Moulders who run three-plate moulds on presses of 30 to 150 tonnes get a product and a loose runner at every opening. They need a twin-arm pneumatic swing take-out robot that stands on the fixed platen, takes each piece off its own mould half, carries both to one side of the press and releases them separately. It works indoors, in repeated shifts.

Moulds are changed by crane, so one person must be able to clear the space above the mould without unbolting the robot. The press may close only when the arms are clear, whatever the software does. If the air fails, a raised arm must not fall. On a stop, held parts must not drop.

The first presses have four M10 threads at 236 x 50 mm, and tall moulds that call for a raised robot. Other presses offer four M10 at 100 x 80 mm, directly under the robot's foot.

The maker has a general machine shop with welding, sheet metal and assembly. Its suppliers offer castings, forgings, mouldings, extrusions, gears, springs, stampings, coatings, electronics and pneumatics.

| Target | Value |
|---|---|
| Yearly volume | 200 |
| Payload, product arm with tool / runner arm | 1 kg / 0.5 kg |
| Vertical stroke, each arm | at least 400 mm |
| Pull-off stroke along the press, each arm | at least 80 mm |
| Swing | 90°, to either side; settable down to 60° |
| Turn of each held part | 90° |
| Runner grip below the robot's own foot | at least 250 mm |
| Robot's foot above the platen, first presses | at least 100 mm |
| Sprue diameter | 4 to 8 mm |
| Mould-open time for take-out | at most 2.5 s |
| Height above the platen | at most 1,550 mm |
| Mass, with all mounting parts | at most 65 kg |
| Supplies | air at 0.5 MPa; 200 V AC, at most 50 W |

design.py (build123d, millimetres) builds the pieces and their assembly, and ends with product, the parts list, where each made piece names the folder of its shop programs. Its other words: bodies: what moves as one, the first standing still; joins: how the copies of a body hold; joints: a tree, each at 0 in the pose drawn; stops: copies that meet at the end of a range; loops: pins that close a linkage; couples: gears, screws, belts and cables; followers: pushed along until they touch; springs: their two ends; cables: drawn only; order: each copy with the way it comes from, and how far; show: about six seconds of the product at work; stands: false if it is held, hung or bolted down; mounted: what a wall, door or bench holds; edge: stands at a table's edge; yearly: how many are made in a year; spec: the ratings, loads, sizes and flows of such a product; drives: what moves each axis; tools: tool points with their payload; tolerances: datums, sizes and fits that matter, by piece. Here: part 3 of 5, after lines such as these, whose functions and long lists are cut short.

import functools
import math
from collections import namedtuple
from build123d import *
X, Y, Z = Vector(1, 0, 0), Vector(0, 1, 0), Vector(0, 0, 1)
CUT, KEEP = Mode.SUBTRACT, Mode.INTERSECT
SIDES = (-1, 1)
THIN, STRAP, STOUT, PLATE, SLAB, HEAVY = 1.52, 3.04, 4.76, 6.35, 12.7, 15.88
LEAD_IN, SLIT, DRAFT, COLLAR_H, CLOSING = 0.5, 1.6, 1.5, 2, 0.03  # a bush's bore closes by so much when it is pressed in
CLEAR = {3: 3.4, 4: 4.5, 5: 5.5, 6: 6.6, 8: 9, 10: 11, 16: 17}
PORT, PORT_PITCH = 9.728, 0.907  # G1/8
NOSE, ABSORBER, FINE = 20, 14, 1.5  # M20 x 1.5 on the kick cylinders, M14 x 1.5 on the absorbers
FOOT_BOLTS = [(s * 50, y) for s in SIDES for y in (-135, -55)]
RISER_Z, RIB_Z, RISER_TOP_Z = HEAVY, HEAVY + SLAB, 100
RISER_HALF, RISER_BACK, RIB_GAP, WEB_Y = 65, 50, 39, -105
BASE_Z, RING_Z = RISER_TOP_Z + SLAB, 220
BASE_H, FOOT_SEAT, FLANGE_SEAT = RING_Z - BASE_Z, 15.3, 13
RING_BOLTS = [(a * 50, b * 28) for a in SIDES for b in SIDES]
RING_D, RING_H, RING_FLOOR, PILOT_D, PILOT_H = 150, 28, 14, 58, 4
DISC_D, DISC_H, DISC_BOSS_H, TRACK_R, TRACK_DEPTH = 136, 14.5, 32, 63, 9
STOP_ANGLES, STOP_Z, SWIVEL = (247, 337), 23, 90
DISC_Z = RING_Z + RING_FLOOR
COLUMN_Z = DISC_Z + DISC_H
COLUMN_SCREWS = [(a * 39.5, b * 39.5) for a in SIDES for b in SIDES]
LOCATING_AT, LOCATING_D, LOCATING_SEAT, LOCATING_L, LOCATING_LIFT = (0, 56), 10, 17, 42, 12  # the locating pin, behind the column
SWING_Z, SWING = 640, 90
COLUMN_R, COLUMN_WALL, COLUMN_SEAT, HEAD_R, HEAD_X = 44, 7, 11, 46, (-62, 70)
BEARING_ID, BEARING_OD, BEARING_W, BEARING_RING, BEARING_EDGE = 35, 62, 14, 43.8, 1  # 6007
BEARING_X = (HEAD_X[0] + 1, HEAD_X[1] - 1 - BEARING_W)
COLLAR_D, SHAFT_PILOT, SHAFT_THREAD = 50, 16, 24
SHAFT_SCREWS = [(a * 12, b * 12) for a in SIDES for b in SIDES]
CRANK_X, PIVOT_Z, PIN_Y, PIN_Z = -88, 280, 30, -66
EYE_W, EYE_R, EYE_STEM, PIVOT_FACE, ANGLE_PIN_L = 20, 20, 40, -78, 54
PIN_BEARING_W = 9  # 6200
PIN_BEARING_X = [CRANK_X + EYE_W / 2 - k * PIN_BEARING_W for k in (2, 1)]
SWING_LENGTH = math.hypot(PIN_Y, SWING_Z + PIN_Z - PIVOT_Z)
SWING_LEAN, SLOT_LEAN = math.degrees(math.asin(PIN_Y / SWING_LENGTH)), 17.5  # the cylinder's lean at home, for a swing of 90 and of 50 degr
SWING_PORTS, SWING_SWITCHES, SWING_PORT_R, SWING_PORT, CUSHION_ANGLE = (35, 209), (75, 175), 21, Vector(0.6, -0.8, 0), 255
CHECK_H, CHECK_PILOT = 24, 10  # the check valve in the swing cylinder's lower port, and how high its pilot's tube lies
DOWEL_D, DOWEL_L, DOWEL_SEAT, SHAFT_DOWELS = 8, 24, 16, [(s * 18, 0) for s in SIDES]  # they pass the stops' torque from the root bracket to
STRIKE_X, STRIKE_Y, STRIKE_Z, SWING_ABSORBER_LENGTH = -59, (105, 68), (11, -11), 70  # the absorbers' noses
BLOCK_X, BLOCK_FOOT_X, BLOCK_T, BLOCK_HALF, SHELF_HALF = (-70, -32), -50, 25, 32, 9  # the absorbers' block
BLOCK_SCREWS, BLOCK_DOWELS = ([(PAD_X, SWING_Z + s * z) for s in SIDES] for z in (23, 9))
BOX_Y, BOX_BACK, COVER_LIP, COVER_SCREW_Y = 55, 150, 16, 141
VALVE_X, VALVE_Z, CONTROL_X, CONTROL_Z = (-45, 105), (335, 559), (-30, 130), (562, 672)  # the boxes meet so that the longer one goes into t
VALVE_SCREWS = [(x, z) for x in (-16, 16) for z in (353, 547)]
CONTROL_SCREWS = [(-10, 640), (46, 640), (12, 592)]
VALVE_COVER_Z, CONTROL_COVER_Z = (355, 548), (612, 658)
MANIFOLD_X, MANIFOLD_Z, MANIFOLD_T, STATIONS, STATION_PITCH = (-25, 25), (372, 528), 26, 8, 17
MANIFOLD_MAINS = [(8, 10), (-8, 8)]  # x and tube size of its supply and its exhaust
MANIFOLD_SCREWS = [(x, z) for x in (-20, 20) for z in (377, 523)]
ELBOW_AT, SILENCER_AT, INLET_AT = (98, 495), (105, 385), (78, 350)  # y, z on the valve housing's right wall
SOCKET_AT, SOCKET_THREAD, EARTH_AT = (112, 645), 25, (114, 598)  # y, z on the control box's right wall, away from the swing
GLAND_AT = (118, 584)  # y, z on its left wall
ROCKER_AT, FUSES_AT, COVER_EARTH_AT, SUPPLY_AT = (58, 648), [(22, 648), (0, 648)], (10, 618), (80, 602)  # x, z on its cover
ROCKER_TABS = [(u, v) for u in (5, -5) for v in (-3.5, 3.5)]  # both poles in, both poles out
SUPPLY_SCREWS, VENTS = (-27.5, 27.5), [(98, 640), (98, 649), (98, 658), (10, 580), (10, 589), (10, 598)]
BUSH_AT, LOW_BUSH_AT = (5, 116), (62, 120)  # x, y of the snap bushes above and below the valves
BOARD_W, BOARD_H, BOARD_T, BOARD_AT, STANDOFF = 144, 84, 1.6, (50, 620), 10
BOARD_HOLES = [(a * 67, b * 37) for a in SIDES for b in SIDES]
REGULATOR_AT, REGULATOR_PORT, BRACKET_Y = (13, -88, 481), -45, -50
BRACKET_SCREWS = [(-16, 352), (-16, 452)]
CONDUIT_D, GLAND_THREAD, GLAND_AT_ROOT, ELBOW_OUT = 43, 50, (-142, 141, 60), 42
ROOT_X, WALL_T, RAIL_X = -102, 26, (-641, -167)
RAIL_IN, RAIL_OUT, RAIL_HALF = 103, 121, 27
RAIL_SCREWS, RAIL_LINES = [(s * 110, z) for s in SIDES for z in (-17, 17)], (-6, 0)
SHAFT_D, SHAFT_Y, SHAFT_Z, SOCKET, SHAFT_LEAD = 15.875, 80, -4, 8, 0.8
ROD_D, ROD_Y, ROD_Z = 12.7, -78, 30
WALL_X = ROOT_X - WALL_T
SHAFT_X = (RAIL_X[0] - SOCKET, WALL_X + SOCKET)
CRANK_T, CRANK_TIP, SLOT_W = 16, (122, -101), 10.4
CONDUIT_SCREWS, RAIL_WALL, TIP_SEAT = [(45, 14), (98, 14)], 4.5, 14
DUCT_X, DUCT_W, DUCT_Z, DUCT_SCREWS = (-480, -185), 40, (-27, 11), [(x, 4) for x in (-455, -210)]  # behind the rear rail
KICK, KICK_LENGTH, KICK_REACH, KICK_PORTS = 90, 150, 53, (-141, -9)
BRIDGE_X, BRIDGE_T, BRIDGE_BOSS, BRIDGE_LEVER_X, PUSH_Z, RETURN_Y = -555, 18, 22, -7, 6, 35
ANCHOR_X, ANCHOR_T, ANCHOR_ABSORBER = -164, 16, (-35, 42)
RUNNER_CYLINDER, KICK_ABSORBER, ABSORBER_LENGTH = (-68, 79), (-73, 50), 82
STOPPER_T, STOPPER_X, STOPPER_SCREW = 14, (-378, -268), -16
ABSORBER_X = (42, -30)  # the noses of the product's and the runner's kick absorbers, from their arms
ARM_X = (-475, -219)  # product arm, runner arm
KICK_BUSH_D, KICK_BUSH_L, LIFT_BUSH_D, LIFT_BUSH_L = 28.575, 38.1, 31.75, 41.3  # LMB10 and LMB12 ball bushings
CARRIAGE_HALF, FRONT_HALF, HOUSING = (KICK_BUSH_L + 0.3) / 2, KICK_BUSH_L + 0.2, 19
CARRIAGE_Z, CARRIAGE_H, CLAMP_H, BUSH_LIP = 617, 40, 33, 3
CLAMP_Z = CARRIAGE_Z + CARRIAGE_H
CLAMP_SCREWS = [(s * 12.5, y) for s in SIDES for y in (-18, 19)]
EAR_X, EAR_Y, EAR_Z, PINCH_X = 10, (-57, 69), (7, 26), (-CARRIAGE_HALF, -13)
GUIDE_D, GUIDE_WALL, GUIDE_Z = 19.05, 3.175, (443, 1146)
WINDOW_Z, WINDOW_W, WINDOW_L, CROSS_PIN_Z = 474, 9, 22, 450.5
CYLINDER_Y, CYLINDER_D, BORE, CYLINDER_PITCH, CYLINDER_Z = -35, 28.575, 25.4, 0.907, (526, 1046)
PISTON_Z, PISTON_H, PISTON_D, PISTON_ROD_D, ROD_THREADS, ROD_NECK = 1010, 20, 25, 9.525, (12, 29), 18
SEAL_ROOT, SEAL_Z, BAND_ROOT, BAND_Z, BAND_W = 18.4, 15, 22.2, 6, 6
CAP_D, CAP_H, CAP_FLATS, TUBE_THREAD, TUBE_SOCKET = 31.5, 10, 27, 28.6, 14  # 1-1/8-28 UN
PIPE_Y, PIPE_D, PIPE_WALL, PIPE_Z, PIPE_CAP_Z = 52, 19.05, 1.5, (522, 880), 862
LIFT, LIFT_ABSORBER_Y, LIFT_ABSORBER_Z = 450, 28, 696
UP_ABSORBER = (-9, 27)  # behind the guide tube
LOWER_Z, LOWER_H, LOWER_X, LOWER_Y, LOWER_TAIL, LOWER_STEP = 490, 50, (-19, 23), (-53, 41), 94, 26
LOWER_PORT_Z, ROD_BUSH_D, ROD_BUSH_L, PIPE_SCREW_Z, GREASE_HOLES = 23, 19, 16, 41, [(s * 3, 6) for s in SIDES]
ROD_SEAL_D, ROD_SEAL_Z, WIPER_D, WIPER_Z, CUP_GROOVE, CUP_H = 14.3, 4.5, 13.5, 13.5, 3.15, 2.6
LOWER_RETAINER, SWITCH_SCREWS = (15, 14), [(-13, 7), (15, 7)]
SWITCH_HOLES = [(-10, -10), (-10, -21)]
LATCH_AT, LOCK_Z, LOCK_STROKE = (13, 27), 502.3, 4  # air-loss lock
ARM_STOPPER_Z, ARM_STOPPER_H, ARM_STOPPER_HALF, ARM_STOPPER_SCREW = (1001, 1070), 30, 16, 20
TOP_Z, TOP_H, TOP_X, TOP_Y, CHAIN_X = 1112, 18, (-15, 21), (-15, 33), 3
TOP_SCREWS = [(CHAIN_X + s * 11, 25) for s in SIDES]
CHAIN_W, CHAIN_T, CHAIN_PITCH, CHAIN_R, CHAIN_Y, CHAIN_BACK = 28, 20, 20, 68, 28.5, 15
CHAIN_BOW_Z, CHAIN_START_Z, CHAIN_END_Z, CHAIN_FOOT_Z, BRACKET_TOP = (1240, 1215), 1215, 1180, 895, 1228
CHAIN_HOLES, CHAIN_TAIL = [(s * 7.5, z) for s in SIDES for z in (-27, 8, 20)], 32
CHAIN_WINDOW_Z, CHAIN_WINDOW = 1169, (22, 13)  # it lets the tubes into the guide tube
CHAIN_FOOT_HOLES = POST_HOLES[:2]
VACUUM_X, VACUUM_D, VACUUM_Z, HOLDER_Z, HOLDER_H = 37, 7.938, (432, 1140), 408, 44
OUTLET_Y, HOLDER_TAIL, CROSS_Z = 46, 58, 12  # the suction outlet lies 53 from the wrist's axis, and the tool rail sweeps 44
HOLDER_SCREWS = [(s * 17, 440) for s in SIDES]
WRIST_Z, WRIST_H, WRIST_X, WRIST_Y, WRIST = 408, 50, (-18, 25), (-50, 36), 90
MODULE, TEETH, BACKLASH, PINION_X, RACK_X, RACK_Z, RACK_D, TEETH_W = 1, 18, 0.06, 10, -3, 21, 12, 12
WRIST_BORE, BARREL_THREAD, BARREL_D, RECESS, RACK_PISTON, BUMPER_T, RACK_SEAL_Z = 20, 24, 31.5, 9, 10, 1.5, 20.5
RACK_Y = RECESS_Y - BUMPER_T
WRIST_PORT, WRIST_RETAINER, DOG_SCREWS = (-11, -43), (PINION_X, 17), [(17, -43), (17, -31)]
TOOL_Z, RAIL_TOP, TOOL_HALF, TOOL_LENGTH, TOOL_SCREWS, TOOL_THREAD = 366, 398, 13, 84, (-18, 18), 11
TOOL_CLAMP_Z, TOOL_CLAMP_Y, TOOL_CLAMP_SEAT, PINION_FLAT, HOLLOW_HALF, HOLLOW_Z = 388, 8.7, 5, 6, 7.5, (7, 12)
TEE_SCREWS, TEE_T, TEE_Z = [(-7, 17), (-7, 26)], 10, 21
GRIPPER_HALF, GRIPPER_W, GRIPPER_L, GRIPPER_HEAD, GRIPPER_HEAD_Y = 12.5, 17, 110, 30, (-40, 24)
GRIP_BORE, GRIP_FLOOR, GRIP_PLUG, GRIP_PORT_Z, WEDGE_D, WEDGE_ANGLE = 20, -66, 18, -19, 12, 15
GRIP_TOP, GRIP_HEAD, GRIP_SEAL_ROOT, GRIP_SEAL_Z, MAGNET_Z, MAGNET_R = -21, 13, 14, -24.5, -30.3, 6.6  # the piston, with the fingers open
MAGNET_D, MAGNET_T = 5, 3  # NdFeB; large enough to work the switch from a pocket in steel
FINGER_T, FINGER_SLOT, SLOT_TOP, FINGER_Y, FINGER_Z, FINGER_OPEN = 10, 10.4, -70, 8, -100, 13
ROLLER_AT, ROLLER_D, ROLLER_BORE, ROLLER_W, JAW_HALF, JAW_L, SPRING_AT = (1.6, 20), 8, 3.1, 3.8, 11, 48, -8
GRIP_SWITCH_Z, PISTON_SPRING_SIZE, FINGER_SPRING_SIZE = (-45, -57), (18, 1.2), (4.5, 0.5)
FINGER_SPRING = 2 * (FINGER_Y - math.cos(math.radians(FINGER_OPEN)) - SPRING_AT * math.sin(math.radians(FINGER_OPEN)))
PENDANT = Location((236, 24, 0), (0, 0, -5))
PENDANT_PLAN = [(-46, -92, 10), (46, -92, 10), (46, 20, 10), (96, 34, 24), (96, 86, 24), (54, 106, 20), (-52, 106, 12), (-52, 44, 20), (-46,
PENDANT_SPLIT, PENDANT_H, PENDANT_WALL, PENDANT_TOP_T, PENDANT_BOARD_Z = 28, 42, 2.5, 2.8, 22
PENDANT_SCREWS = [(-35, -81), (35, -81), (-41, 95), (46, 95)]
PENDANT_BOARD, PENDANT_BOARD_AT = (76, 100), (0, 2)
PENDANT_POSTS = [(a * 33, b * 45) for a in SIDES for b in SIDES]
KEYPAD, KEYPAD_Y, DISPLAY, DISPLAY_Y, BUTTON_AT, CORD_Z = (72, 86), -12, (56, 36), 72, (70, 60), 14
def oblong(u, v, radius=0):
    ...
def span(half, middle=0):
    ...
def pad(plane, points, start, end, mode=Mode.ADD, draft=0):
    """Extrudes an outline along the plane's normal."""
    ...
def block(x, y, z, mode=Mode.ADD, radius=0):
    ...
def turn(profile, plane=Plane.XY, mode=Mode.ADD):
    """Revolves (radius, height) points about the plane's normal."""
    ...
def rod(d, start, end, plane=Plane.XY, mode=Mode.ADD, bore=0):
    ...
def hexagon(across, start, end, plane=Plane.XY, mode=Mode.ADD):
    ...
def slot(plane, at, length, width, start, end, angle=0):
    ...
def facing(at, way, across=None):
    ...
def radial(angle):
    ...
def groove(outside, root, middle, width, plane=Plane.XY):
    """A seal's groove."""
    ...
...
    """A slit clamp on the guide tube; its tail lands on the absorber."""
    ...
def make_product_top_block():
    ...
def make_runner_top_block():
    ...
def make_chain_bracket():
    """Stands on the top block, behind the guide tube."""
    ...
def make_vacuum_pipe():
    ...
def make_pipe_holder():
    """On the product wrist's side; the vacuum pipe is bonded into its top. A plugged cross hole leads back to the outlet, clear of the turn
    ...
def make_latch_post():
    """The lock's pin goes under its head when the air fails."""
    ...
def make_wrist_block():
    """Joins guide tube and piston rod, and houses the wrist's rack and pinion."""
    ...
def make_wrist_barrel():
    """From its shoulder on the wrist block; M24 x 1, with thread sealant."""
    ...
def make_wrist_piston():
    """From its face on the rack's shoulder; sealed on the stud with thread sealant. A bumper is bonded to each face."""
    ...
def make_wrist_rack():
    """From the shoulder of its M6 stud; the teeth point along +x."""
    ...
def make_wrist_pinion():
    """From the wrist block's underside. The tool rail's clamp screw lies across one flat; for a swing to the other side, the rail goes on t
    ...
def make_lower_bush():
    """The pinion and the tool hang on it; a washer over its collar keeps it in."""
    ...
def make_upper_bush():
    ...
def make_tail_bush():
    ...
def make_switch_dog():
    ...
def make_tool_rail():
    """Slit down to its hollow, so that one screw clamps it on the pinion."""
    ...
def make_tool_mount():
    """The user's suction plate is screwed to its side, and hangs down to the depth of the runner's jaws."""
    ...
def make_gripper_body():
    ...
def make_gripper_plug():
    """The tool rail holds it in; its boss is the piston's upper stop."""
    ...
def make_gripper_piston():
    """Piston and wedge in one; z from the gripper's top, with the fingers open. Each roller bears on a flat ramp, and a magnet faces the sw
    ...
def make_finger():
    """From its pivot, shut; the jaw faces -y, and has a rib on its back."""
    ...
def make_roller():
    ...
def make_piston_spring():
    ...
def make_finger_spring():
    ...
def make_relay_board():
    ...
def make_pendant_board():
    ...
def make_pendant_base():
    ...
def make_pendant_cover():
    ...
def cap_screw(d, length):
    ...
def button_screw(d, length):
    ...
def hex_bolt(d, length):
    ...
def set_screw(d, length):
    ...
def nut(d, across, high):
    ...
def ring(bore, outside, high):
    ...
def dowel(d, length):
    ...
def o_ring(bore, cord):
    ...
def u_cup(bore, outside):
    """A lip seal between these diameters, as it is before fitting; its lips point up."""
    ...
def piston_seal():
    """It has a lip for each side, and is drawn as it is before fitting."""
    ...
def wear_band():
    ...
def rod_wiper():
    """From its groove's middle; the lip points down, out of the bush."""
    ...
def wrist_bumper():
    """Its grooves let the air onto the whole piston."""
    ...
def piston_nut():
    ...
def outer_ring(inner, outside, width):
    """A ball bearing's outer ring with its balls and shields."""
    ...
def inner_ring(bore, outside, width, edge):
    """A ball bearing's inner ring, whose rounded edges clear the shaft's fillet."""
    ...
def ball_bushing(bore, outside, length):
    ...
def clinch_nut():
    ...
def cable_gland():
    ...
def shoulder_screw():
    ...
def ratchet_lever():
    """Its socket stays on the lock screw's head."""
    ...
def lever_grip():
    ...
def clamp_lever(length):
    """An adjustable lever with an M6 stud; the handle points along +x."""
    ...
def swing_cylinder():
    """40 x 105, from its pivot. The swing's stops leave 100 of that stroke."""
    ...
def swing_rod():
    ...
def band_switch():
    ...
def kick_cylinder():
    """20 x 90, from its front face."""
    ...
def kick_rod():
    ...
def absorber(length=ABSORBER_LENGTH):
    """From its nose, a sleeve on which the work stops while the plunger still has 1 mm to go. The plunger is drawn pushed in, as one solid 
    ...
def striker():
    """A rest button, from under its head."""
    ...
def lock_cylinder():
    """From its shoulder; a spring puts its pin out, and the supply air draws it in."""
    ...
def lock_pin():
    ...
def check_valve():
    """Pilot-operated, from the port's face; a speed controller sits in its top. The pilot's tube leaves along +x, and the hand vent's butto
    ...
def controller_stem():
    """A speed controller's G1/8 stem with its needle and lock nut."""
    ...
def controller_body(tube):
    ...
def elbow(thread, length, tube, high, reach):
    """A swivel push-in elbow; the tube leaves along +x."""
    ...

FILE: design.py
def wrist_controller():
    """An M5 elbow with a needle, which a screwdriver sets."""
    with BuildPart() as part:
        add(elbow(5, 4, 4, 8.5, 13))
        hexagon(7, 12, 15.5)
        rod(4, 15.5, 18)
        block(span(0.4), span(2), (17, 18), CUT)
    return part.part


def suction_tee():
    """On the tool rail's front end. The hose comes in from +x; the two ports in front are for the user's cups."""
    with BuildPart() as part:
        pad(Plane.XZ, oblong(span(TOOL_HALF - 1), span(9, TEE_Z), 2), 0, TEE_T)
        rod(6, 2, TOOL_HALF, facing((0, -TEE_T / 2, TEE_Z), X), CUT)
        for z in span(4.5, TEE_Z):
            rod(8.5, TEE_T, TEE_T + 4, facing((4, 0, z), -Y))
            rod(6, 3, TEE_T + 4, facing((4, 0, z), -Y), CUT)
        for x, z in TEE_SCREWS:
            rod(3.3, 0, TEE_T, facing((x, 0, z), -Y), CUT)
    return part.part


@functools.cache
def union(thread, length, tube, high):
    """A straight push-in fitting."""
    with BuildPart() as part:
        rod(thread, -length, 0)
        hexagon(thread + 3, 0, 5)
        rod(tube + 5, 5, high)
        rod(tube, -length, high, mode=CUT)
    return part.part


def regulator():
    """From the shoulder under its panel nut."""
    with BuildPart() as part:
        block(span(28), span(28), (-86, -26), radius=9)
        turn([(0, -26), (27, -26), (27, -3), (25, 0), (21, 0), (21, 16), (0, 16)])
        for side in SIDES:
            rod(13.157, 16, 28, facing((0, 0, REGULATOR_PORT), side * X), CUT)
    return part.part


def regulator_knob():
    with BuildPart() as part:
        turn([(0, 16), (20, 16), (20, 22), (19, 23), (18, 61, 4), (0, 61)])
        for k in range(8):
            rod(5, 26, 62, Plane(radial(45 * k + 22.5) * 19.5), CUT)
    return part.part


def filter_bowl():
    with BuildPart() as part:
        turn([(0, -86), (25, -86), (25, -98), (23.5, -100), (23, -170, 10), (6, -170), (6, -186), (0, -186)])
        for k in range(4):
            slot(facing((0, 0, -130), radial(90 * k + 60), Z), (0, 0), 44, 8, 21, 26)
    return part.part


def gauge():
    with BuildPart() as part:
        block(span(17), span(17), (0, 5), radius=4)
        rod(27, 4, 5, mode=CUT)
        rod(4, 4, 5)
        pad(facing((0, 0, 0), Z, radial(225)), [(-4, -0.8), (10, -0.25), (10, 0.25), (-4, 0.8)], 4, 4.6)
        for k in range(11):
            pad(facing((0, 0, 0), Z, radial(225 - 27 * k)), oblong((10.5, 13), span(0.25)), 3.7, 4, CUT)
    return part.part


def conduit_elbow():
    """The conduit leaves along +x."""
    with BuildPart() as part:
        turn([(0, -12), (GLAND_THREAD / 2, -12), (GLAND_THREAD / 2, 0), (31, 0), (31, 6), (27, 7), (27, ELBOW_OUT + 27, 24), (0, ELBOW_OUT + 27)])
        turn([(0, 0), (26, 0), (26, 28), (30, 30), (30, 46), (28, 48), (0, 48)], facing((0, 0, ELBOW_OUT), X))
        rod(42, -12, ELBOW_OUT + 12, mode=CUT)
        rod(44, -8, 48, facing((0, 0, ELBOW_OUT), X), CUT)
    return part.part


def silencer():
    with BuildPart() as part:
        turn([(4, -12), (6.58, -12), (6.58, 0), (10, 0), (10, 54, 2), (0, 54), (0, 0), (4, 0)])
        for k in range(5):
            groove(20, 18, 14 + 8 * k, 2)
    return part.part


def manifold():
    """Its underside is y = 0; the working ports face +x, supply and exhaust -z."""
    with BuildPart() as part:
        block(MANIFOLD_X, (0, MANIFOLD_T), MANIFOLD_Z)
        block((-15, 15), (MANIFOLD_T, MANIFOLD_T + 10), (MANIFOLD_Z[1] - 10, MANIFOLD_Z[1]))  # the solenoids' common socket
        for x, z in MANIFOLD_SCREWS:
            rod(CLEAR[4], 0, MANIFOLD_T, facing((x, 0, z), Y), CUT)
        for d, y, z in [port for ports in manifold_ports().values() for port in ports]:
            rod(d, -8, 0, facing((MANIFOLD_X[1], y, z), X), CUT)
        for x, d in MANIFOLD_MAINS:
            rod(d, 0, 12, Plane((x, 14, MANIFOLD_Z[0])), CUT)
    return part.part


def manifold_ports():
    """Tube size, y and z of each port. The first station is the dump valve's. The wrists and the check valve's pilot branch off the swing valve, the locks off the supply behind the dump valve."""
    z, half = stations()[1:], STATION_PITCH / 2
    rows = {"swing": (8, z[0]), "product wrist": (4, z[0] - half), "runner wrist": (4, z[0] + half), "product lift": (8, z[1]), "runner lift": (8, z[2]),
            "product kick": (4, z[3]), "runner kick": (4, z[4]), "locks": (4, z[4] + half)}
    return {**{name: [(d, y, height) for y in (7, 17)] for name, (d, height) in rows.items()}, "grip": [(4, 12, z[5])], "vacuum": [(6, 12, z[6])],
            "swing pilot": [(4, 17, z[0] - STATION_PITCH)]}


def stations():
    return [sum(MANIFOLD_Z) / 2 + STATION_PITCH * (k - (STATIONS - 1) / 2) for k in range(STATIONS)]


def valve():
    with BuildPart() as part:
        block((-25, 25), (0, 24), span(8), radius=1)
        block((25, 58), (3, 30), span(7.5), radius=1)
        block((-32, -25), (2, 22), span(7.5), radius=1)
    return part.part


def power_supply():
    with BuildPart() as part:
        block(span(39), span(25.5), (0, 28))
        block((-39, -27), span(24), (12, 28), CUT)
        for u in SUPPLY_SCREWS:
            rod(3, 0, 6, Plane((u, 0, 0)), CUT)
    return part.part


def press_socket():
    r = SOCKET_THREAD / 2
    with BuildPart() as part:
        turn([(0, -18), (r, -18), (r, 0), (r + 3, 0), (r + 3, 2), (r, 2), (r, 9), (r - 1.5, 9), (r - 1.5, -2), (0, -2)])
        block(span(1), (r - 3, r - 1), (-2, 9))
    return part.part

def rocker_switch():
    with BuildPart() as part:
        block(span(9.5), span(6.35), (-11, 0))
        block(span(10.5), span(7.5), (0, 2))
        for side in SIDES:
            pad(Plane.XZ, [(side * 9.5, -THIN), (side * 10, -THIN), (side * 9.5, -7)], *span(3))  # snap barbs
        for u, v in ROCKER_TABS:
            block(span(0.4, u), span(2.4, v), (-17, -11))
        pad(Plane.XZ, [(-8.3, 2), (8.3, 2), (8.3, 5), (-8.3, 3)], *span(5))
    return part.part


def fuse_holder():
    """From the panel's face; its cap unscrews with the fuse."""
    with BuildPart() as part:
        turn([(0, -34), (5, -34), (5, -10), (6, -10), (6, 0), (7.5, 0), (7.5, 3), (6, 3), (6, 11, 1), (0, 11)])
        block(span(0.6), span(6), (9.5, 11), CUT)
    return part.part


def edge_bush():
    """Lines the guide tube's mouth."""
    r = GUIDE_D / 2 - GUIDE_WALL + 0.04
    with BuildPart() as part:
        turn([(r - 0.8, -8), (r, -8), (r, 0), (GUIDE_D / 2, 0), (GUIDE_D / 2, 2), (r - 0.8, 2, 1.5)])
    return part.part


def snap_bush():
    with BuildPart() as part:
        turn([(11, -8), (12.4, -8), (12.4, -4), (13, -THIN - 0.3), (13, -THIN), (12.4, -THIN), (12.4, 0), (14.5, 0), (14.5, 2), (11, 2)])
        for k in range(2):
            pad(facing((0, 0, 0), radial(90 * k), Z), oblong((-8, -0.5), span(1)), -14, 14, CUT)
    return part.part


def pipe_cap():
    top = PIPE_Z[1] - PIPE_CAP_Z
    with BuildPart() as part:
        turn([(PIPE_D / 2 - 0.2, 0), (12, 0), (12, top + 7, 1.5), (8, top + 7), (8, top), (PIPE_D / 2 - 0.2, top)])
    return part.part


def chain_path(bow):
    """Points (y, z) and headings at the middle of each link, from the moving end to the fixed one."""
    rise, arc, drop = bow - CHAIN_START_Z, math.pi * CHAIN_R, bow - CHAIN_FOOT_Z - 26
    count = round((rise + arc + drop) / CHAIN_PITCH)
    for k in range(count):
        s = (k + 0.5) * (rise + arc + drop) / count - rise
        a = min(max(s / CHAIN_R, 0), math.pi)
        yield CHAIN_Y + CHAIN_R * (1 - math.cos(a)), bow + CHAIN_R * math.sin(a) + min(s, 0) - max(s - arc, 0), math.degrees(a)


def cable_chain(bow):
    """From the guide tube's axis; z from the floor. Its links are one solid, drawn with the arm up"""
    w, t, far = CHAIN_W / 2, CHAIN_T / 2, CHAIN_Y + 2 * CHAIN_R
    with BuildPart() as link:
        pad(Plane.YZ, oblong(span(t), span(8.4), 1.5), *span(w))
        block(span(w - 3), span(t - 2), span(10), CUT)
        for side in SIDES:
            block(span(w - 3), span(t), sorted((side * 5.5, side * 10)), CUT)
    with BuildPart() as part:
        hoop = lambda r: [(CHAIN_Y - r, CHAIN_START_Z - 0.2), (CHAIN_Y - r, bow + CHAIN_R + r, CHAIN_R + r - 0.1), (far + r, bow + CHAIN_R + r, CHAIN_R + r - 0.1), (far + r, CHAIN_FOOT_Z + 5)]
        for side in SIDES:  # the links' overlapping cheeks
            pad(Plane.YZ, hoop(7) + hoop(-7)[::-1], *span(1, side * (w - 1.7)))
        with Locations(*[Location((0, y, z), (-a, 0, 0)) for y, z, a in chain_path(bow)]):
            add(link.part)
        cheek, foot = CARRIAGE_HALF - CHAIN_X, (CHAIN_FOOT_Z, CHAIN_FOOT_Z + sum(CHAIN_FOOT_HOLES))
        block(span(cheek), span(t, far), foot)
        block(span(w - 4), (far - t, far + t - 2), foot, CUT)
        for v in CHAIN_FOOT_HOLES:
            rod(4, w - 4, cheek, facing((0, far, CHAIN_FOOT_Z + v), X), CUT)
    return part.part


def chain_end():
    """The chain's moving end: a fork round its first link, on a plate with a window for the tubes."""
    w, front = CHAIN_W / 2 + 0.2, CHAIN_Y - CHAIN_T / 2 - 0.2
    with BuildPart() as part:
        pad(Plane.YZ, [(CHAIN_BACK, CHAIN_END_Z), (front, CHAIN_END_Z), (CHAIN_Y + 8, CHAIN_START_Z - 6, 6), (CHAIN_Y + 8, BRACKET_TOP, 6), (CHAIN_BACK, BRACKET_TOP)], *span(w + 2))
        block(span(w), (front, CHAIN_Y + 9), (CHAIN_END_Z, BRACKET_TOP), CUT)
        block(span(w + 2), (CHAIN_BACK, front), (CHAIN_END_Z - CHAIN_TAIL, CHAIN_END_Z))
        slot(Plane.XZ, (0, CHAIN_WINDOW_Z), *CHAIN_WINDOW, -front, -CHAIN_BACK, 90)
        for u, v in CHAIN_HOLES:
            rod(3, CHAIN_BACK, front, facing((u, 0, CHAIN_END_Z + v), Y), CUT)
    return part.part


def pipe_union():
    """Its collet grips the vacuum pipe below z = 0; a 6 mm tube goes in above."""
    collet = VACUUM_D / 2 - 0.04
    with BuildPart() as part:
        turn([(collet, -9), (6.5, -9), (6.5, 2), (5.5, 3), (5.5, 12), (3, 12), (3, 0), (collet, 0)])
    return part.part


def up_switch():
    """From the bracket's face; z from the lower block's underside. It looks down at the dog."""
    with BuildPart() as part:
        pad(Plane.XZ, [(-19, -1, 1.5), (-19, -29, 1.5), (-1, -29, 1.5), (-1, -26), (19, -26, 1.5), (19, -12, 1.5), (-1, -12), (-1, -1, 1.5)], 0, 17)
        for x, z in SWITCH_HOLES:
            rod(3.3, 0, 17, facing((x, 0, z), -Y), CUT)
    return part.part


def grip_switch():
    """It is set along its slots."""
    with BuildPart() as part:
        pad(Plane.XZ, oblong((-6, 12), (-86, -38), 2), 0, 8)
        for z in GRIP_SWITCH_Z:
            slot(Plane.XZ, (7, z), 7.3, 3.3, 0, 8, 90)
    return part.part


def keypad():
    with BuildPart() as part:
        block(span(KEYPAD[0] / 2), span(KEYPAD[1] / 2), (0, 1), radius=3)
        with BuildSketch(Plane.XY.offset(1)):
            with GridLocations(16.5, 16, 4, 5):
                RectangleRounded(13, 12, 2)
        extrude(amount=0.6)
    return part.part


def display():
    """From the inside of the pendant's cover."""
    with BuildPart() as part:
        block(span(DISPLAY[0] / 2), span(DISPLAY[1] / 2), (0, 3))
        block(span(DISPLAY[0] / 2 + 4), span(DISPLAY[1] / 2 + 3), (-4, 0))
    return part.part


def stop_switch():
    with BuildPart() as part:
        turn([(0, -28), (7.5, -28), (7.5, -12), (8, -12), (8, 0), (21, 0), (21, 1.5), (11, 2), (11, 12), (0, 12)])
    return part.part


def stop_button():
    with BuildPart() as part:
        turn([(0, 12), (20, 12), (20, 19, 3), (10, 22, 30), (0, 22)])
    return part.part


# ================================================================ assembly

def on(at, way=Z, across=None):
    """A place: the piece's z points this way, and its x across."""
    return Location(facing(at, way, across))


def on_cover(at):
    return on((at[0], BOX_BACK + 2 * THIN, at[1]), Y, X)


def in_cover(at):
    return on((at[0], BOX_BACK + THIN, at[1]), -Y, X)


def each(places, piece):
    return [place * piece for place in places]


def both(places, piece, frames=None):
    """The same places on the product arm, then on the runner arm."""
    return [frame * place * piece for frame in frames or ARMS for place in places]


BEAM, ARMS = Pos(0, 0, SWING_Z), [Pos(x, 0, 0) for x in ARM_X]
PRODUCT, RUNNER = ARMS
TOOLS = [arm * Pos(PINION_X, 0, TOOL_Z) for arm in ARMS]
GRIPPER = TOOLS[1]
FINGERS = [GRIPPER * Rot(0, 0, a) * Location((0, FINGER_Y, FINGER_Z), (FINGER_OPEN, 0, 0)) for a in (0, 180)]
SWINGER = Location((CRANK_X, 0, PIVOT_Z), (-SWING_LEAN, 0, 0))
KICKERS = [BEAM * on((BRIDGE_X, 0, PUSH_Z), X, Z), BEAM * on((ARM_X[1] + EAR_X, *RUNNER_CYLINDER), X, Z)]
STOPPERS = [BEAM * Pos(x, ROD_Y, ROD_Z) for x in STOPPER_X]
ARM_STOPPERS = [Pos(x, 0, z) for x, z in zip(ARM_X, ARM_STOPPER_Z)]
REGULATOR, BOXES, PENDANT_TOP = Pos(*REGULATOR_AT), Pos(0, BOX_Y, 0), PENDANT * Pos(0, 0, PENDANT_H)
CORD_GLAND = PENDANT * Location((0, PENDANT_PLAN[0][1], PENDANT_SPLIT), (90 + DRAFT, 0, 0)) * Pos(0, CORD_Z - PENDANT_SPLIT, 0)
RACK, LOCK = on((RACK_X, RACK_Y, WRIST_Z + RACK_Z), Y, X), on((LATCH_AT[0], LOWER_Y[1], LOCK_Z), -Y)
CONDUIT_ENDS = [BEAM * on(GLAND_AT_ROOT, Z, -Y), on((VALVE_X[1], *ELBOW_AT), X, -Y)]
WRIST_TOP, LOWER_TOP, CLAMP_TOP, PLATE_X = WRIST_Z + WRIST_H, LOWER_Z + LOWER_H, CLAMP_Z + CLAMP_H, EAR_X + PLATE
COVER_SCREWS = [(x, side, z) for xs, zs in ((VALVE_X, VALVE_COVER_Z), (CONTROL_X, CONTROL_COVER_Z)) for x, side in zip(xs, SIDES) for z in zs]
KICK_CONTROLLERS = [kicker * on((12, 0, z), X, way) for kicker, ways in zip(KICKERS, ((Z, -Y), (Z, -Z))) for z, way in zip(KICK_PORTS, ways)]
CHECK_VALVE, UPPER_PORT = [SWINGER * on(SWING_PORT * SWING_PORT_R + Z * z, SWING_PORT, -Z) for z in SWING_PORTS]
CONTROLLERS = [  # swing, lifts down, lifts up
    CHECK_VALVE * Pos(0, 0, CHECK_H), UPPER_PORT,
    *[arm * on((0, CYLINDER_Y, CYLINDER_Z[1] + CAP_H), Z, way) for arm, way in zip(ARMS, (-Y, -X))],
    *[arm * on((0, LOWER_Y[0], LOWER_Z + LOWER_PORT_Z), -Y, Vector(-0.6, 0, 0.8)) for arm in ARMS]]
WRIST_CONTROLLERS = [on((RACK_X, WRIST_Y[0] - 32, WRIST_Z + RACK_Z), -Y, -X), on((*WRIST_PORT, WRIST_TOP), Z, -X)]
GRIPPER_ELBOW, INLET_ELBOW = GRIPPER * on((0, GRIPPER_HEAD_Y[0], GRIP_PORT_Z), -Y, -X), REGULATOR * on((-28, 0, REGULATOR_PORT), -X, -Z)
ABSORBERS = [  # nose, and how far behind it the nut lies
    (BEAM * on((ARM_X[0] + ABSORBER_X[0], *KICK_ABSORBER), X), ABSORBER_X[0] - PLATE_X),
    (BEAM * on((ARM_X[1] + ABSORBER_X[1], *KICK_ABSORBER), -X), PLATE_X - ABSORBER_X[1] + 5),
    *[(arm * Pos(0, LIFT_ABSORBER_Y, LIFT_ABSORBER_Z), LIFT_ABSORBER_Z - CLAMP_TOP) for arm in ARMS],
    (BEAM * on((ARM_X[0] - CARRIAGE_HALF, RETURN_Y, 0), X), ARM_X[0] - CARRIAGE_HALF - BRIDGE_X - BRIDGE_T),
    (BEAM * on((ARM_X[1] + CARRIAGE_HALF, *ANCHOR_ABSORBER), -X), ANCHOR_X + ANCHOR_T + 5 - ARM_X[1] - CARRIAGE_HALF),
    *[(arm * on((*UP_ABSORBER, WRIST_TOP), -Z, Y), LOWER_Z - WRIST_TOP) for arm in ARMS]]
SWING_STOPPERS = [BEAM, BEAM * Rot(-SWING, 0, 0)]
SWING_ABSORBERS = [(BEAM * on((STRIKE_X, y, z), way), abs(z) + seat + 5) for y, z, way, seat in zip(STRIKE_Y, STRIKE_Z, (Z, -Z), (SHELF_HALF, BLOCK_HALF))]
RETAINERS = [*[Pos(0, 0, CARRIAGE_Z) * on(at, out) for at, out in retainers()], on((*LOWER_RETAINER, LOWER_Z), -Z), on((*WRIST_RETAINER, WRIST_Z), -Z)]
EARTHS = [on((CONTROL_X[1] - THIN, *EARTH_AT), -X, -Z), in_cover(COVER_EARTH_AT)]
PINCHES = [on((x, y, CLAMP_Z + CLAMP_H / 2), -X) for x, y in zip(PINCH_X, EAR_Y)]
LOCATING, OUTLET, TEE = Pos(*LOCATING_AT, COLUMN_Z + LOCATING_SEAT), on((VACUUM_X, OUTLET_Y, HOLDER_Z), -Z), TOOLS[0] * Pos(0, -TOOL_LENGTH / 2, 0)

if __name__ == "__main__":
    assembly = Compound(children=[
        Pos() * make_adapter_plate(),  # Adapter plate-1
        Pos(0, 0, RISER_Z) * make_riser_foot(),  # Riser foot-1
        *each([Pos(s * (RIB_GAP + HEAVY) / 2, 0, RIB_Z) for s in SIDES], make_riser_rib()),  # Riser rib
        Pos(0, WEB_Y, RIB_Z) * make_riser_web(),  # Riser web-1
        Pos(0, 0, RISER_TOP_Z) * make_riser_top(),  # Riser top-1
        Pos(0, 0, BASE_Z) * make_base(),  # Base-1
        *each([Pos(x, y, z) for z in (RIB_Z, BASE_Z + FOOT_SEAT) for x, y in FOOT_BOLTS], ring(10.5, 20, 2)),  # Foot washer
        *each([Pos(x, y, z + 2) for z in (RIB_Z, BASE_Z + FOOT_SEAT) for x, y in FOOT_BOLTS], hex_bolt(10, 30)),  # Foot bolt
        Pos(0, 0, RING_Z) * make_swivel_ring(),  # Swivel ring-1
        *each([on((x, y, RING_Z - FLANGE_SEAT), -Z) for x, y in RING_BOLTS], ring(8.4, 16, 1.6)),  # Ring washer
        *each([on((x, y, RING_Z - FLANGE_SEAT - 1.6), -Z) for x, y in RING_BOLTS], hex_bolt(8, 25)),  # Ring bolt
        *each([on(radial(a) * (TRACK_R + 18) + Z * (RING_Z + STOP_Z), radial(a)) for a in STOP_ANGLES], set_screw(6, 16)),  # Swivel stop screw
        *each([on(radial(a) * (RING_D / 2) + Z * (RING_Z + STOP_Z), radial(a)) for a in STOP_ANGLES], nut(6, 10, 3.2)),  # Swivel stop nut
        Pos(0, 0, DISC_Z) * make_swivel_disc(),  # Swivel disc-1
        Pos(0, 0, RING_Z - PILOT_H) * make_swivel_nut(),  # Swivel nut-1
        Pos(0, 0, DISC_Z + DISC_BOSS_H) * ring(17, 30, 3),  # Lock washer-1
        Pos(0, 0, DISC_Z + DISC_BOSS_H + 3) * hex_bolt(16, 50),  # Lock screw-1
        Pos(0, 0, DISC_Z + DISC_BOSS_H + 5) * ratchet_lever(),  # Ratchet lever-1
        on((145, 0, DISC_Z + DISC_BOSS_H + 20), X) * lever_grip(),  # Lever grip-1
        Pos(0, 0, COLUMN_Z) * make_column(),  # Column-1
        *each([Pos(x, y, COLUMN_Z + COLUMN_SEAT) for x, y in COLUMN_SCREWS], cap_screw(8, 25)),  # Column screw
        LOCATING * make_locating_pin(),  # Locating pin-1
        *each([BEAM * on((x, 0, 0), X) for x in BEARING_X], outer_ring(BEARING_RING, BEARING_OD, BEARING_W)),  # Swing bearing outer
        *each([BEAM * on((x, 0, 0), X) for x in BEARING_X], inner_ring(BEARING_ID, BEARING_RING, BEARING_W, BEARING_EDGE)),  # Swing bearing inner
        BEAM * on((ROOT_X, 0, 0), X, Y) * make_swing_shaft(),  # Swing shaft-1
        BEAM * on((BEARING_X[1] + BEARING_W, 0, 0), X, Y) * make_shaft_nut(),  # Shaft nut-1
        BEAM * Pos(BEARING_X[1] + BEARING_W + 9, 0, SHAFT_THREAD / 2 + 10) * set_screw(5, 10),  # Nut set screw-1
        *each([BEAM * on((ROOT_X + DOWEL_SEAT, y, z), -X) for y, z in SHAFT_DOWELS], dowel(DOWEL_D, DOWEL_L)),  # Shaft dowel
        SWING_STOPPERS[0] * make_swing_home_stopper(),  # Swing home stopper-1
        SWING_STOPPERS[1] * make_swing_out_stopper(),  # Swing out stopper-1
        *each([place * on(*stopper_screw(k)) for k, place in enumerate(SWING_STOPPERS)], cap_screw(8, 40)),  # Swing stopper screw
        *each([place * on(*striker_seat(k)) for k, place in enumerate(SWING_STOPPERS)], striker()),  # Striker
        BEAM * make_absorber_block(),  # Absorber block-1
        *each([on((x, BOX_Y + DOWEL_SEAT, z), -Y) for x, z in BLOCK_DOWELS], dowel(DOWEL_D, DOWEL_L)),  # Block dowel
        *each([on((x, BOX_Y + BLOCK_T, z), Y) for x, z in BLOCK_SCREWS], cap_screw(8, 40)),  # Block screw
        *each([nose for nose, _ in SWING_ABSORBERS], absorber(SWING_ABSORBER_LENGTH)),  # Swing absorber
        *each([nose * Pos(0, 0, -behind) for nose, behind in SWING_ABSORBERS], nut(ABSORBER, 18, 5)),  # Swing absorber nut
        SWINGER * swing_cylinder(),  # Swing cylinder-1
        SWINGER * swing_rod(),  # Swing rod-1
        *each([SWINGER * Pos(0, 0, z) for z in SWING_SWITCHES], band_switch()),  # Swing switch
        on((PIVOT_FACE - EYE_W, 0, PIVOT_Z), -X) * shoulder_screw(),  # Pivot screw-1
        SWINGER * Pos(0, 0, SWING_LENGTH) * make_rod_end_bracket(),  # Rod end bracket-1
        SWINGER * Pos(0, 0, SWING_LENGTH - EYE_STEM - 7) * nut(14, 21, 7),  # Rod end nut-1
        *each([BEAM * on((x, PIN_Y, PIN_Z), X) for x in PIN_BEARING_X], outer_ring(16.4, 30, PIN_BEARING_W)),  # Pin bearing outer
        *each([BEAM * on((x, PIN_Y, PIN_Z), X) for x in PIN_BEARING_X], ring(10, 16.4, PIN_BEARING_W)),  # Pin bearing inner
        BEAM * on((CRANK_X + EYE_W / 2, PIN_Y, PIN_Z), X) * make_angle_pin(),  # Angle pin-1
        *each([BEAM * on((x, PIN_Y, PIN_Z), X) for x in (ROOT_X + 4, ROOT_X + 2, ROOT_X, ROOT_X - CRANK_T - 2)], ring(10.5, 20, 2)),  # Pin washer
        BEAM * on((ROOT_X - CRANK_T - 2, PIN_Y, PIN_Z), -X) * nut(10, 16, 8.4),  # Pin nut-1
        BEAM * Pos(ROOT_X, 0, 0) * make_root_bracket(),  # Root bracket-1
        *each([BEAM * on((WALL_X + 9, y, z), -X) for y, z in SHAFT_SCREWS], cap_screw(8, 30)),  # Shaft screw
        *each([BEAM * on((SHAFT_X[0], s * SHAFT_Y, SHAFT_Z), X) for s in SIDES], make_kick_shaft()),  # Kick shaft
        BEAM * on((SHAFT_X[0], ROD_Y, ROD_Z), X) * make_stop_rod(),  # Stop rod-1
        *each([BEAM * on((ROOT_X - 7, y, z), X) for y, z, _ in rods()], cap_screw(6, 20)),  # Root screw
        BEAM * Location((sum(RAIL_X) / 2, 0, 0), (0, 0, 180)) * make_front_rail(),  # Front rail-1
        BEAM * Pos(sum(RAIL_X) / 2, 0, 0) * make_rear_rail(),  # Rear rail-1
        *each([BEAM * on((ROOT_X - 45, y, z), X) for y, z in RAIL_SCREWS], cap_screw(5, 35)),  # Root rail screw
        BEAM * Pos(RAIL_X[0], 0, 0) * make_tip_plate(),  # Tip plate-1
        *each([BEAM * on((RAIL_X[0] - 10, y, z), -X) for y, z in RAIL_SCREWS], cap_screw(5, 25)),  # Tip rail screw
        *each([BEAM * on((RAIL_X[0] - TIP_SEAT, s * SHAFT_Y, SHAFT_Z), -X) for s in SIDES], cap_screw(6, 16)),  # Tip screw
        BEAM * Pos(BRIDGE_X, 0, 0) * make_cylinder_bridge(),  # Cylinder bridge-1
        BEAM * Pos(ANCHOR_X, 0, 0) * make_runner_anchor(),  # Runner anchor-1
        *each(STOPPERS, make_kick_stopper()),  # Kick stopper
        *each([s * on((STOPPER_T / 2, STOPPER_SCREW, 7), Z, radial(a)) for s, a in zip(STOPPERS, (248, 268))], clamp_lever(16)),  # Stopper lever
        BEAM * on((BRIDGE_X + BRIDGE_LEVER_X, SHAFT_Y, SHAFT_Z + SHAFT_D / 2 + 20), Z, radial(130)) * clamp_lever(20),  # Bridge lever-1
        BEAM * on((ANCHOR_X + ANCHOR_T / 2, -SHAFT_Y, SHAFT_Z - SHAFT_D / 2 - 30), -Z, radial(305)) * clamp_lever(30),  # Anchor lever-1
        *each(KICKERS, kick_cylinder()),  # Kick cylinder
        *each(KICKERS, kick_rod()),  # Kick rod
        *each([KICKERS[0] * Pos(0, 0, ARM_X[0] - FRONT_HALF - BRIDGE_X - 4), KICKERS[1] * Pos(0, 0, ANCHOR_X - ARM_X[1] - EAR_X - 4)], nut(8, 13, 4)),  # Kick rod nut
        KICKERS[1] * Pos(0, 0, PLATE) * nut(NOSE, 26, 7),  # Nose nut-1
        *each([nose for nose, _ in ABSORBERS], absorber()),  # Shock absorber
        *each([nose * Pos(0, 0, -behind) for nose, behind in ABSORBERS], nut(ABSORBER, 18, 5)),  # Absorber nut
        BEAM * Pos(ROOT_X, 0, 0) * make_conduit_bracket(),  # Conduit bracket-1
        *each([BEAM * on((ROOT_X + STRAP, y, z), X) for y, z in CONDUIT_SCREWS], button_screw(5, 10)),  # Conduit screw
        *each(CONDUIT_ENDS, conduit_elbow()),  # Conduit elbow
        *each([CONDUIT_ENDS[0] * Pos(0, 0, -STRAP - 6), CONDUIT_ENDS[1] * Rot(0, 0, 90) * Pos(0, 0, -THIN - 6)], nut(GLAND_THREAD, 58, 6)),  # Conduit nut
        BEAM * Pos(0, RAIL_OUT, 0) * make_tube_duct(),  # Tube duct-1
        *each([BEAM * on((x, RAIL_OUT + THIN, z), Y) for x, z in DUCT_SCREWS], button_screw(4, 6)),  # Duct screw

        *both([Pos(0, 0, CARRIAGE_Z)], make_carriage()),  # Carriage
        *both([BEAM * on((x, y, SHAFT_Z), X) for x, y in ((-KICK_BUSH_L - 0.05, -SHAFT_Y), (0.05, -SHAFT_Y), (-KICK_BUSH_L / 2, SHAFT_Y))],
              ball_bushing(SHAFT_D, KICK_BUSH_D, KICK_BUSH_L)),  # Kick bushing
        *both([Pos(0, 0, CARRIAGE_Z + BUSH_LIP), Pos(0, 0, LOWER_Z)], ball_bushing(GUIDE_D, LIFT_BUSH_D, LIFT_BUSH_L)),  # Lift bushing
        *both(RETAINERS, ring(4.3, 13, 1)),  # Retaining washer
        *both([place * Pos(0, 0, 1) for place in RETAINERS], button_screw(4, 8)),  # Retaining screw
        *both([Pos(0, 0, CLAMP_Z)], make_arm_clamp()),  # Arm clamp
        *both([Pos(x, y, CLAMP_TOP - 13) for x, y in CLAMP_SCREWS], cap_screw(5, 30)),  # Clamp block screw
        PRODUCT * BEAM * Pos(EAR_X, 0, 0) * make_product_kick_plate(),  # Product kick plate-1
        RUNNER * BEAM * Pos(EAR_X, 0, 0) * make_runner_kick_plate(),  # Runner kick plate-1
        *both([Pos(CARRIAGE_HALF, 0, CLAMP_Z)], make_chain_post()),  # Chain post
        *both([on((x, y, CLAMP_Z + z), X) for x, y in zip((PLATE_X, CARRIAGE_HALF + PLATE), EAR_Y) for z in EAR_Z], cap_screw(5, 16)),  # Ear screw
        *both(PINCHES, ring(5.3, 10, 1)),  # Height clamp washer
        *both([place * Pos(0, 0, 1) for place in PINCHES], cap_screw(5, 30)),  # Height clamp screw

        *both([Pos(0, 0, LOWER_Z)], make_lower_block()),  # Lower block
        *both([Pos(0, CYLINDER_Y, CYLINDER_Z[0])], make_cylinder_tube()),  # Cylinder tube
        *both([Pos(0, CYLINDER_Y, CYLINDER_Z[1])], make_cylinder_cap()),  # Cylinder cap
        *both([on((0, CYLINDER_Y, LOWER_Z + ROD_BUSH_L), -Z)], make_rod_bush()),  # Rod bush
        *both([Pos(0, CYLINDER_Y, LOWER_Z + ROD_BUSH_L - ROD_SEAL_Z)], u_cup(PISTON_ROD_D, ROD_SEAL_D)),  # Rod seal
        *both([Pos(0, CYLINDER_Y, LOWER_Z + ROD_BUSH_L - WIPER_Z)], rod_wiper()),  # Rod wiper
        *both([Pos(0, PIPE_Y, PIPE_Z[0])], make_hose_pipe()),  # Hose pipe
        *both([Pos(0, PIPE_Y, PIPE_CAP_Z)], pipe_cap()),  # Pipe cap
        *both([on((PIPE_D / 2 + 12, PIPE_Y, LOWER_Z + PIPE_SCREW_Z), X)], set_screw(6, 12)),  # Pipe set screw
        *both([LOCK], lock_cylinder()),  # Lock cylinder
        *both([LOCK], lock_pin()),  # Lock pin
        *both([Pos(0, LOWER_Y[0], LOWER_Z)], make_switch_bracket()),  # Switch bracket
        *both([on((x, LOWER_Y[0] - STRAP, LOWER_Z + z), -Y) for x, z in SWITCH_SCREWS], button_screw(4, 8)),  # Switch bracket screw
        *both([Pos(0, LOWER_Y[0] - STRAP, LOWER_Z)], up_switch()),  # Up switch
        *both([on((x, LOWER_Y[0] - STRAP - 17, LOWER_Z + z), -Y) for x, z in SWITCH_HOLES], button_screw(3, 20)),  # Up switch screw

        *both([Pos(0, CYLINDER_Y, WRIST_TOP)], make_piston_rod()),  # Piston rod
        *both([Pos(0, CYLINDER_Y, PISTON_Z)], make_piston()),  # Piston
        *both([Pos(0, CYLINDER_Y, PISTON_Z + SEAL_Z)], piston_seal()),  # Piston seal
        *both([Pos(0, CYLINDER_Y, PISTON_Z + BAND_Z - BAND_W / 2)], wear_band()),  # Wear band
        *both([Pos(0, CYLINDER_Y, PISTON_Z + PISTON_H)], piston_nut()),  # Piston nut
        *both([Pos(0, CYLINDER_Y, WRIST_TOP)], nut(8, 13, 4)),  # Piston rod nut
        *both([Pos(0, 0, GUIDE_Z[0])], make_guide_tube()),  # Guide tube
        *both([Pos(0, 0, GUIDE_Z[1])], edge_bush()),  # Edge bush

        *both([on((WRIST_X[0] + 1.5, 0, CROSS_PIN_Z), X)], dowel(5, 40)),  # Cross pin
        *each(ARM_STOPPERS, make_arm_stopper()),  # Arm stopper
        ARM_STOPPERS[0] * on((ARM_STOPPER_HALF, ARM_STOPPER_SCREW, ARM_STOPPER_H / 2), X) * cap_screw(6, 30),  # Arm stopper screw-1
        ARM_STOPPERS[1] * on((ARM_STOPPER_HALF, ARM_STOPPER_SCREW, ARM_STOPPER_H / 2), X, Vector(0, -0.45, 0.9)) * clamp_lever(30),  # Arm stopper lever-1
        PRODUCT * Pos(0, 0, TOP_Z) * make_product_top_block(),  # Product top block-1
        RUNNER * Pos(0, 0, TOP_Z) * make_runner_top_block(),  # Runner top block-1
        *both([on((0, GUIDE_D / 2 + 20, TOP_Z + TOP_H / 2), Y)], set_screw(6, 20)),  # Top set screw
        *both([Pos(0, 0, TOP_Z + TOP_H)], make_chain_bracket()),  # Chain bracket
        *both([Pos(x, y, TOP_Z + TOP_H + STOUT) for x, y in TOP_SCREWS], button_screw(4, 12)),  # Chain bracket screw
        PRODUCT * Pos(CHAIN_X, 0, 0) * cable_chain(CHAIN_BOW_Z[0]),  # Product chain-1
        RUNNER * Pos(CHAIN_X, 0, 0) * cable_chain(CHAIN_BOW_Z[1]),  # Runner chain-1
        PRODUCT * Pos(CHAIN_X, 0, 0) * chain_end(),  # Product chain end-1
        RUNNER * Pos(CHAIN_X, 0, 0) * chain_end(),  # Runner chain end-1
        *both([on((CHAIN_X + u, CHAIN_BACK - STOUT, CHAIN_END_Z + v), -Y) for u, v in CHAIN_HOLES], button_screw(3, 8)),  # Chain screw
        *both([on((CARRIAGE_HALF + PLATE, CHAIN_Y + 2 * CHAIN_R, CHAIN_FOOT_Z + v), X) for v in CHAIN_FOOT_HOLES], button_screw(4, 12)),  # Chain foot screw
        PRODUCT * Pos(VACUUM_X, 0, VACUUM_Z[0]) * make_vacuum_pipe(),  # Vacuum pipe-1
        PRODUCT * Pos(VACUUM_X, 0, VACUUM_Z[1]) * pipe_union(),  # Pipe union-1
        PRODUCT * Pos(WRIST_X[1], 0, HOLDER_Z) * make_pipe_holder(),  # Pipe holder-1
        *each([PRODUCT * on((WRIST_X[1] + 8, y, z), X) for y, z in HOLDER_SCREWS], cap_screw(4, 14)),  # Holder screw
        PRODUCT * on((VACUUM_X, HOLDER_TAIL, HOLDER_Z + CROSS_Z), Y) * set_screw(8, 8),  # Holder plug-1
        PRODUCT * OUTLET * union(PORT, 6.5, 6, 15),  # Vacuum fitting-1
        *both([Pos(*LATCH_AT, WRIST_TOP)], make_latch_post()),  # Latch post
        *both([Pos(0, 0, WRIST_TOP)], make_switch_dog()),  # Switch dog
        *both([Pos(x, y, WRIST_TOP + STRAP) for x, y in DOG_SCREWS], button_screw(3, 8)),  # Dog screw

        *both([Pos(0, 0, WRIST_Z)], make_wrist_block()),  # Wrist block
        *both([on((RACK_X, WRIST_Y[0], WRIST_Z + RACK_Z), -Y, X)], make_wrist_barrel()),  # Wrist barrel
        *both([RACK], make_wrist_rack()),  # Wrist rack
        *both([RACK], make_wrist_piston()),  # Wrist piston
        *both([RACK * Pos(0, 0, -RACK_PISTON / 2)], o_ring(16.5, 2)),  # Rack piston seal
        *both([RACK * Pos(0, 0, RACK_SEAL_Z)], o_ring(9.5, 1.5)),  # Rack seal
        *both([RACK, RACK * on((0, 0, -RACK_PISTON), -Z)], wrist_bumper()),  # Wrist bumper
        *both([Pos(PINION_X, 0, WRIST_Z)], make_wrist_pinion()),  # Wrist pinion
        *both([Pos(PINION_X, 0, WRIST_Z + COLLAR_H)], make_lower_bush()),  # Lower bush
        *both([Pos(PINION_X, 0, WRIST_Z + RACK_Z + TEETH_W / 2 + 0.2)], make_upper_bush()),  # Upper bush
        *both([on((RACK_X, WRIST_Y[1], WRIST_Z + RACK_Z), -Y)], make_tail_bush()),  # Tail bush
        *both(WRIST_CONTROLLERS, wrist_controller()),  # Wrist speed controller
        *each(TOOLS, make_tool_rail()),  # Tool rail
        *both([on((TOOL_HALF - TOOL_CLAMP_SEAT, TOOL_CLAMP_Y, TOOL_CLAMP_Z - TOOL_Z), X)], cap_screw(5, 20), TOOLS),  # Tool clamp screw
        *both([Pos(0, y, HOLLOW_Z[0]) for y in TOOL_SCREWS], cap_screw(5, 16), TOOLS),  # Tool screw
        TOOLS[0] * make_tool_mount(),  # Tool mount-1
        TEE * suction_tee(),  # Suction tee-1
        *each([TEE * on((x, -TEE_T, z), -Y) for x, z in TEE_SCREWS], button_screw(3, 16)),  # Tee screw

        GRIPPER * make_gripper_body(),  # Gripper body-1
        GRIPPER * make_gripper_plug(),  # Gripper plug-1
        GRIPPER * make_gripper_piston(),  # Gripper piston-1
        GRIPPER * Pos(0, 0, -7) * o_ring(16.5, 2),  # Gripper seal-1
        GRIPPER * Pos(0, 0, GRIP_SEAL_Z) * u_cup(GRIP_SEAL_ROOT, GRIP_BORE),  # Gripper lip seal-1
        *each([GRIPPER * on((0, s * MAGNET_R, MAGNET_Z), s * Y) for s in SIDES], ring(0, MAGNET_D, MAGNET_T)),  # Piston magnet
        GRIPPER * Pos(0, 0, GRIP_FLOOR) * make_piston_spring(),  # Piston spring-1
        *each(FINGERS, make_finger()),  # Finger
        *both([on((0, *ROLLER_AT), X)], make_roller(), FINGERS),  # Roller
        *both([on((-FINGER_T / 2, *ROLLER_AT), X)], dowel(3, 10), FINGERS),  # Roller pin
        *both([on((-12, 0, 0), X)], dowel(4, 24), FINGERS),  # Finger pin
        GRIPPER * on((0, 0.5 - FINGER_SPRING / 2, FINGER_Z + SPRING_AT), Y) * make_finger_spring(),  # Finger spring-1
        GRIPPER_ELBOW * elbow(5, 4, 4, 8.5, 13),  # Gripper elbow-1
        GRIPPER * Pos(0, -GRIPPER_W, 0) * grip_switch(),  # Grip switch-1
        *each([GRIPPER * on((7, -GRIPPER_W - 8, z), -Y) for z in GRIP_SWITCH_Z], button_screw(3, 12)),  # Grip switch screw
        CHECK_VALVE * check_valve(),  # Check valve-1
        *each(CONTROLLERS, controller_stem()),  # Speed controller
        *each(CONTROLLERS, controller_body(8)),  # Controller swivel
        *each(KICK_CONTROLLERS, controller_stem()),  # Kick speed controller
        *each(KICK_CONTROLLERS, controller_body(4)),  # Kick controller swivel

        REGULATOR * make_regulator_bracket(),  # Regulator bracket-1
        *each([on((x, BRACKET_Y - STRAP, z), -Y) for x, z in BRACKET_SCREWS], button_screw(6, 10)),  # Bracket screw
        REGULATOR * regulator(),  # Regulator-1
        REGULATOR * regulator_knob(),  # Regulator knob-1
        REGULATOR * filter_bowl(),  # Filter bowl-1
        REGULATOR * on((0, -28, REGULATOR_PORT), -Y, X) * gauge(),  # Gauge-1
        REGULATOR * Pos(0, 0, STRAP) * ring(42, 55, 11),  # Panel nut-1
        INLET_ELBOW * elbow(13.157, 10, 11, 18, 38),  # Inlet elbow-1
        REGULATOR * on((28, 0, REGULATOR_PORT), X) * union(13.157, 10, 10, 24),  # Outlet fitting-1
        BOXES * make_valve_housing(),  # Valve housing-1
        BOXES * make_control_box(),  # Control box-1
        *each([on((x, BOX_Y + THIN, z), Y) for x, z in VALVE_SCREWS + CONTROL_SCREWS], button_screw(6, 10)),  # Box screw
        Pos(0, BOX_BACK + THIN, 0) * make_valve_cover(),  # Valve cover-1
        Pos(0, BOX_BACK + THIN, 0) * make_control_cover(),  # Control cover-1
        *each([on((x - s * THIN, COVER_SCREW_Y, z), -s * X) for x, s, z in COVER_SCREWS], clinch_nut()),  # Clinch nut
        *each([on((x, BOX_Y, z), -Y) for x, z in MANIFOLD_SCREWS], clinch_nut()),  # Manifold nut
        *each([on((x + s * THIN, COVER_SCREW_Y, z), s * X) for x, s, z in COVER_SCREWS], button_screw(4, 6)),  # Cover screw
        Pos(0, BOX_Y + THIN, 0) * manifold(),  # Manifold-1
        Pos(0, BOX_Y + THIN + MANIFOLD_T, stations()[0]) * valve(),  # Dump valve-1
        *each([Pos(0, BOX_Y + THIN + MANIFOLD_T, z) for z in stations()[1:]], valve()),  # Valve
        *each([on((x, BOX_Y + THIN + MANIFOLD_T, z), Y) for x, z in MANIFOLD_SCREWS], cap_screw(4, 30)),  # Manifold screw
        on((VALVE_X[1], *SILENCER_AT), X) * silencer(),  # Silencer-1
        on((VALVE_X[1] - THIN, *SILENCER_AT), -X) * nut(13.157, 17, 4),  # Silencer nut-1
        on((VALVE_X[1], *INLET_AT), X) * union(16, 14, 10, 14),  # Bulkhead union-1
        on((VALVE_X[1] - THIN, *INLET_AT), -X) * nut(16, 20, 4),  # Union nut-1
        *each([Pos(*BUSH_AT, CONTROL_Z[0] + THIN), Pos(*LOW_BUSH_AT, VALVE_Z[0] + THIN)], snap_bush()),  # Snap bush
        *both([on((0, 0, -THIN), -Z)], button_screw(4, 10), EARTHS),  # Earth stud
        *each(EARTHS, ring(4.3, 8, 0.5)),  # Earth washer
        *both([Pos(0, 0, z) for z in (0.5, 4.5)], nut(4, 7, 3.2), EARTHS),  # Earth nut
        *both([Pos(0, 0, 3.7)], ring(4.3, 9, 0.8), EARTHS),  # Earth lug
        *each([on((BOARD_AT[0] + u, BOX_Y, BOARD_AT[1] + v), Y) for u, v in BOARD_HOLES], ring(3, 4.2, STANDOFF)),  # Standoff
        on((BOARD_AT[0], BOX_Y + STANDOFF, BOARD_AT[1]), Y, -X) * make_relay_board(),  # Relay board-1
        *each([on((BOARD_AT[0] + u, BOX_Y + STANDOFF + BOARD_T, BOARD_AT[1] + v), Y) for u, v in BOARD_HOLES], button_screw(3, 6)),  # Board screw
        in_cover(SUPPLY_AT) * power_supply(),  # Power supply-1
        *each([on_cover(SUPPLY_AT) * Pos(u, 0, 0) for u in SUPPLY_SCREWS], button_screw(3, 6)),  # Supply screw
        on((CONTROL_X[1], *SOCKET_AT), X) * press_socket(),  # Press socket-1
        on((CONTROL_X[1] - THIN, *SOCKET_AT), -X) * nut(SOCKET_THREAD, 30, 4),  # Socket nut-1
        on_cover(ROCKER_AT) * rocker_switch(),  # Power switch-1
        *each([on_cover(at) for at in FUSES_AT], fuse_holder()),  # Fuse holder
        *each([in_cover(at) for at in FUSES_AT], nut(12, 14, 4)),  # Fuse holder nut
        *each([on((CONTROL_X[0], *GLAND_AT), -X), CORD_GLAND], cable_gland()),  # Cord gland
        *each([on((CONTROL_X[0] + THIN, *GLAND_AT), X), CORD_GLAND * on((0, 0, -PENDANT_WALL), -Z, X)], nut(12, 15, 4)),  # Gland nut

        PENDANT * make_pendant_base(),  # Pendant base-1
        PENDANT * Pos(0, 0, PENDANT_SPLIT) * make_pendant_cover(),  # Pendant cover-1
        *each([PENDANT * on((x, y, PENDANT_SPLIT - 3), -Z) for x, y in PENDANT_SCREWS], button_screw(2.9, 9.5)),  # Pendant screw
        PENDANT * Pos(*PENDANT_BOARD_AT, PENDANT_BOARD_Z) * make_pendant_board(),  # Pendant board-1
        *each([PENDANT * Pos(*PENDANT_BOARD_AT) * Pos(u, v, PENDANT_BOARD_Z + BOARD_T) for u, v in PENDANT_POSTS], button_screw(2.9, 9.5)),  # Pendant board screw
        PENDANT_TOP * Pos(0, KEYPAD_Y, -1) * keypad(),  # Keypad-1
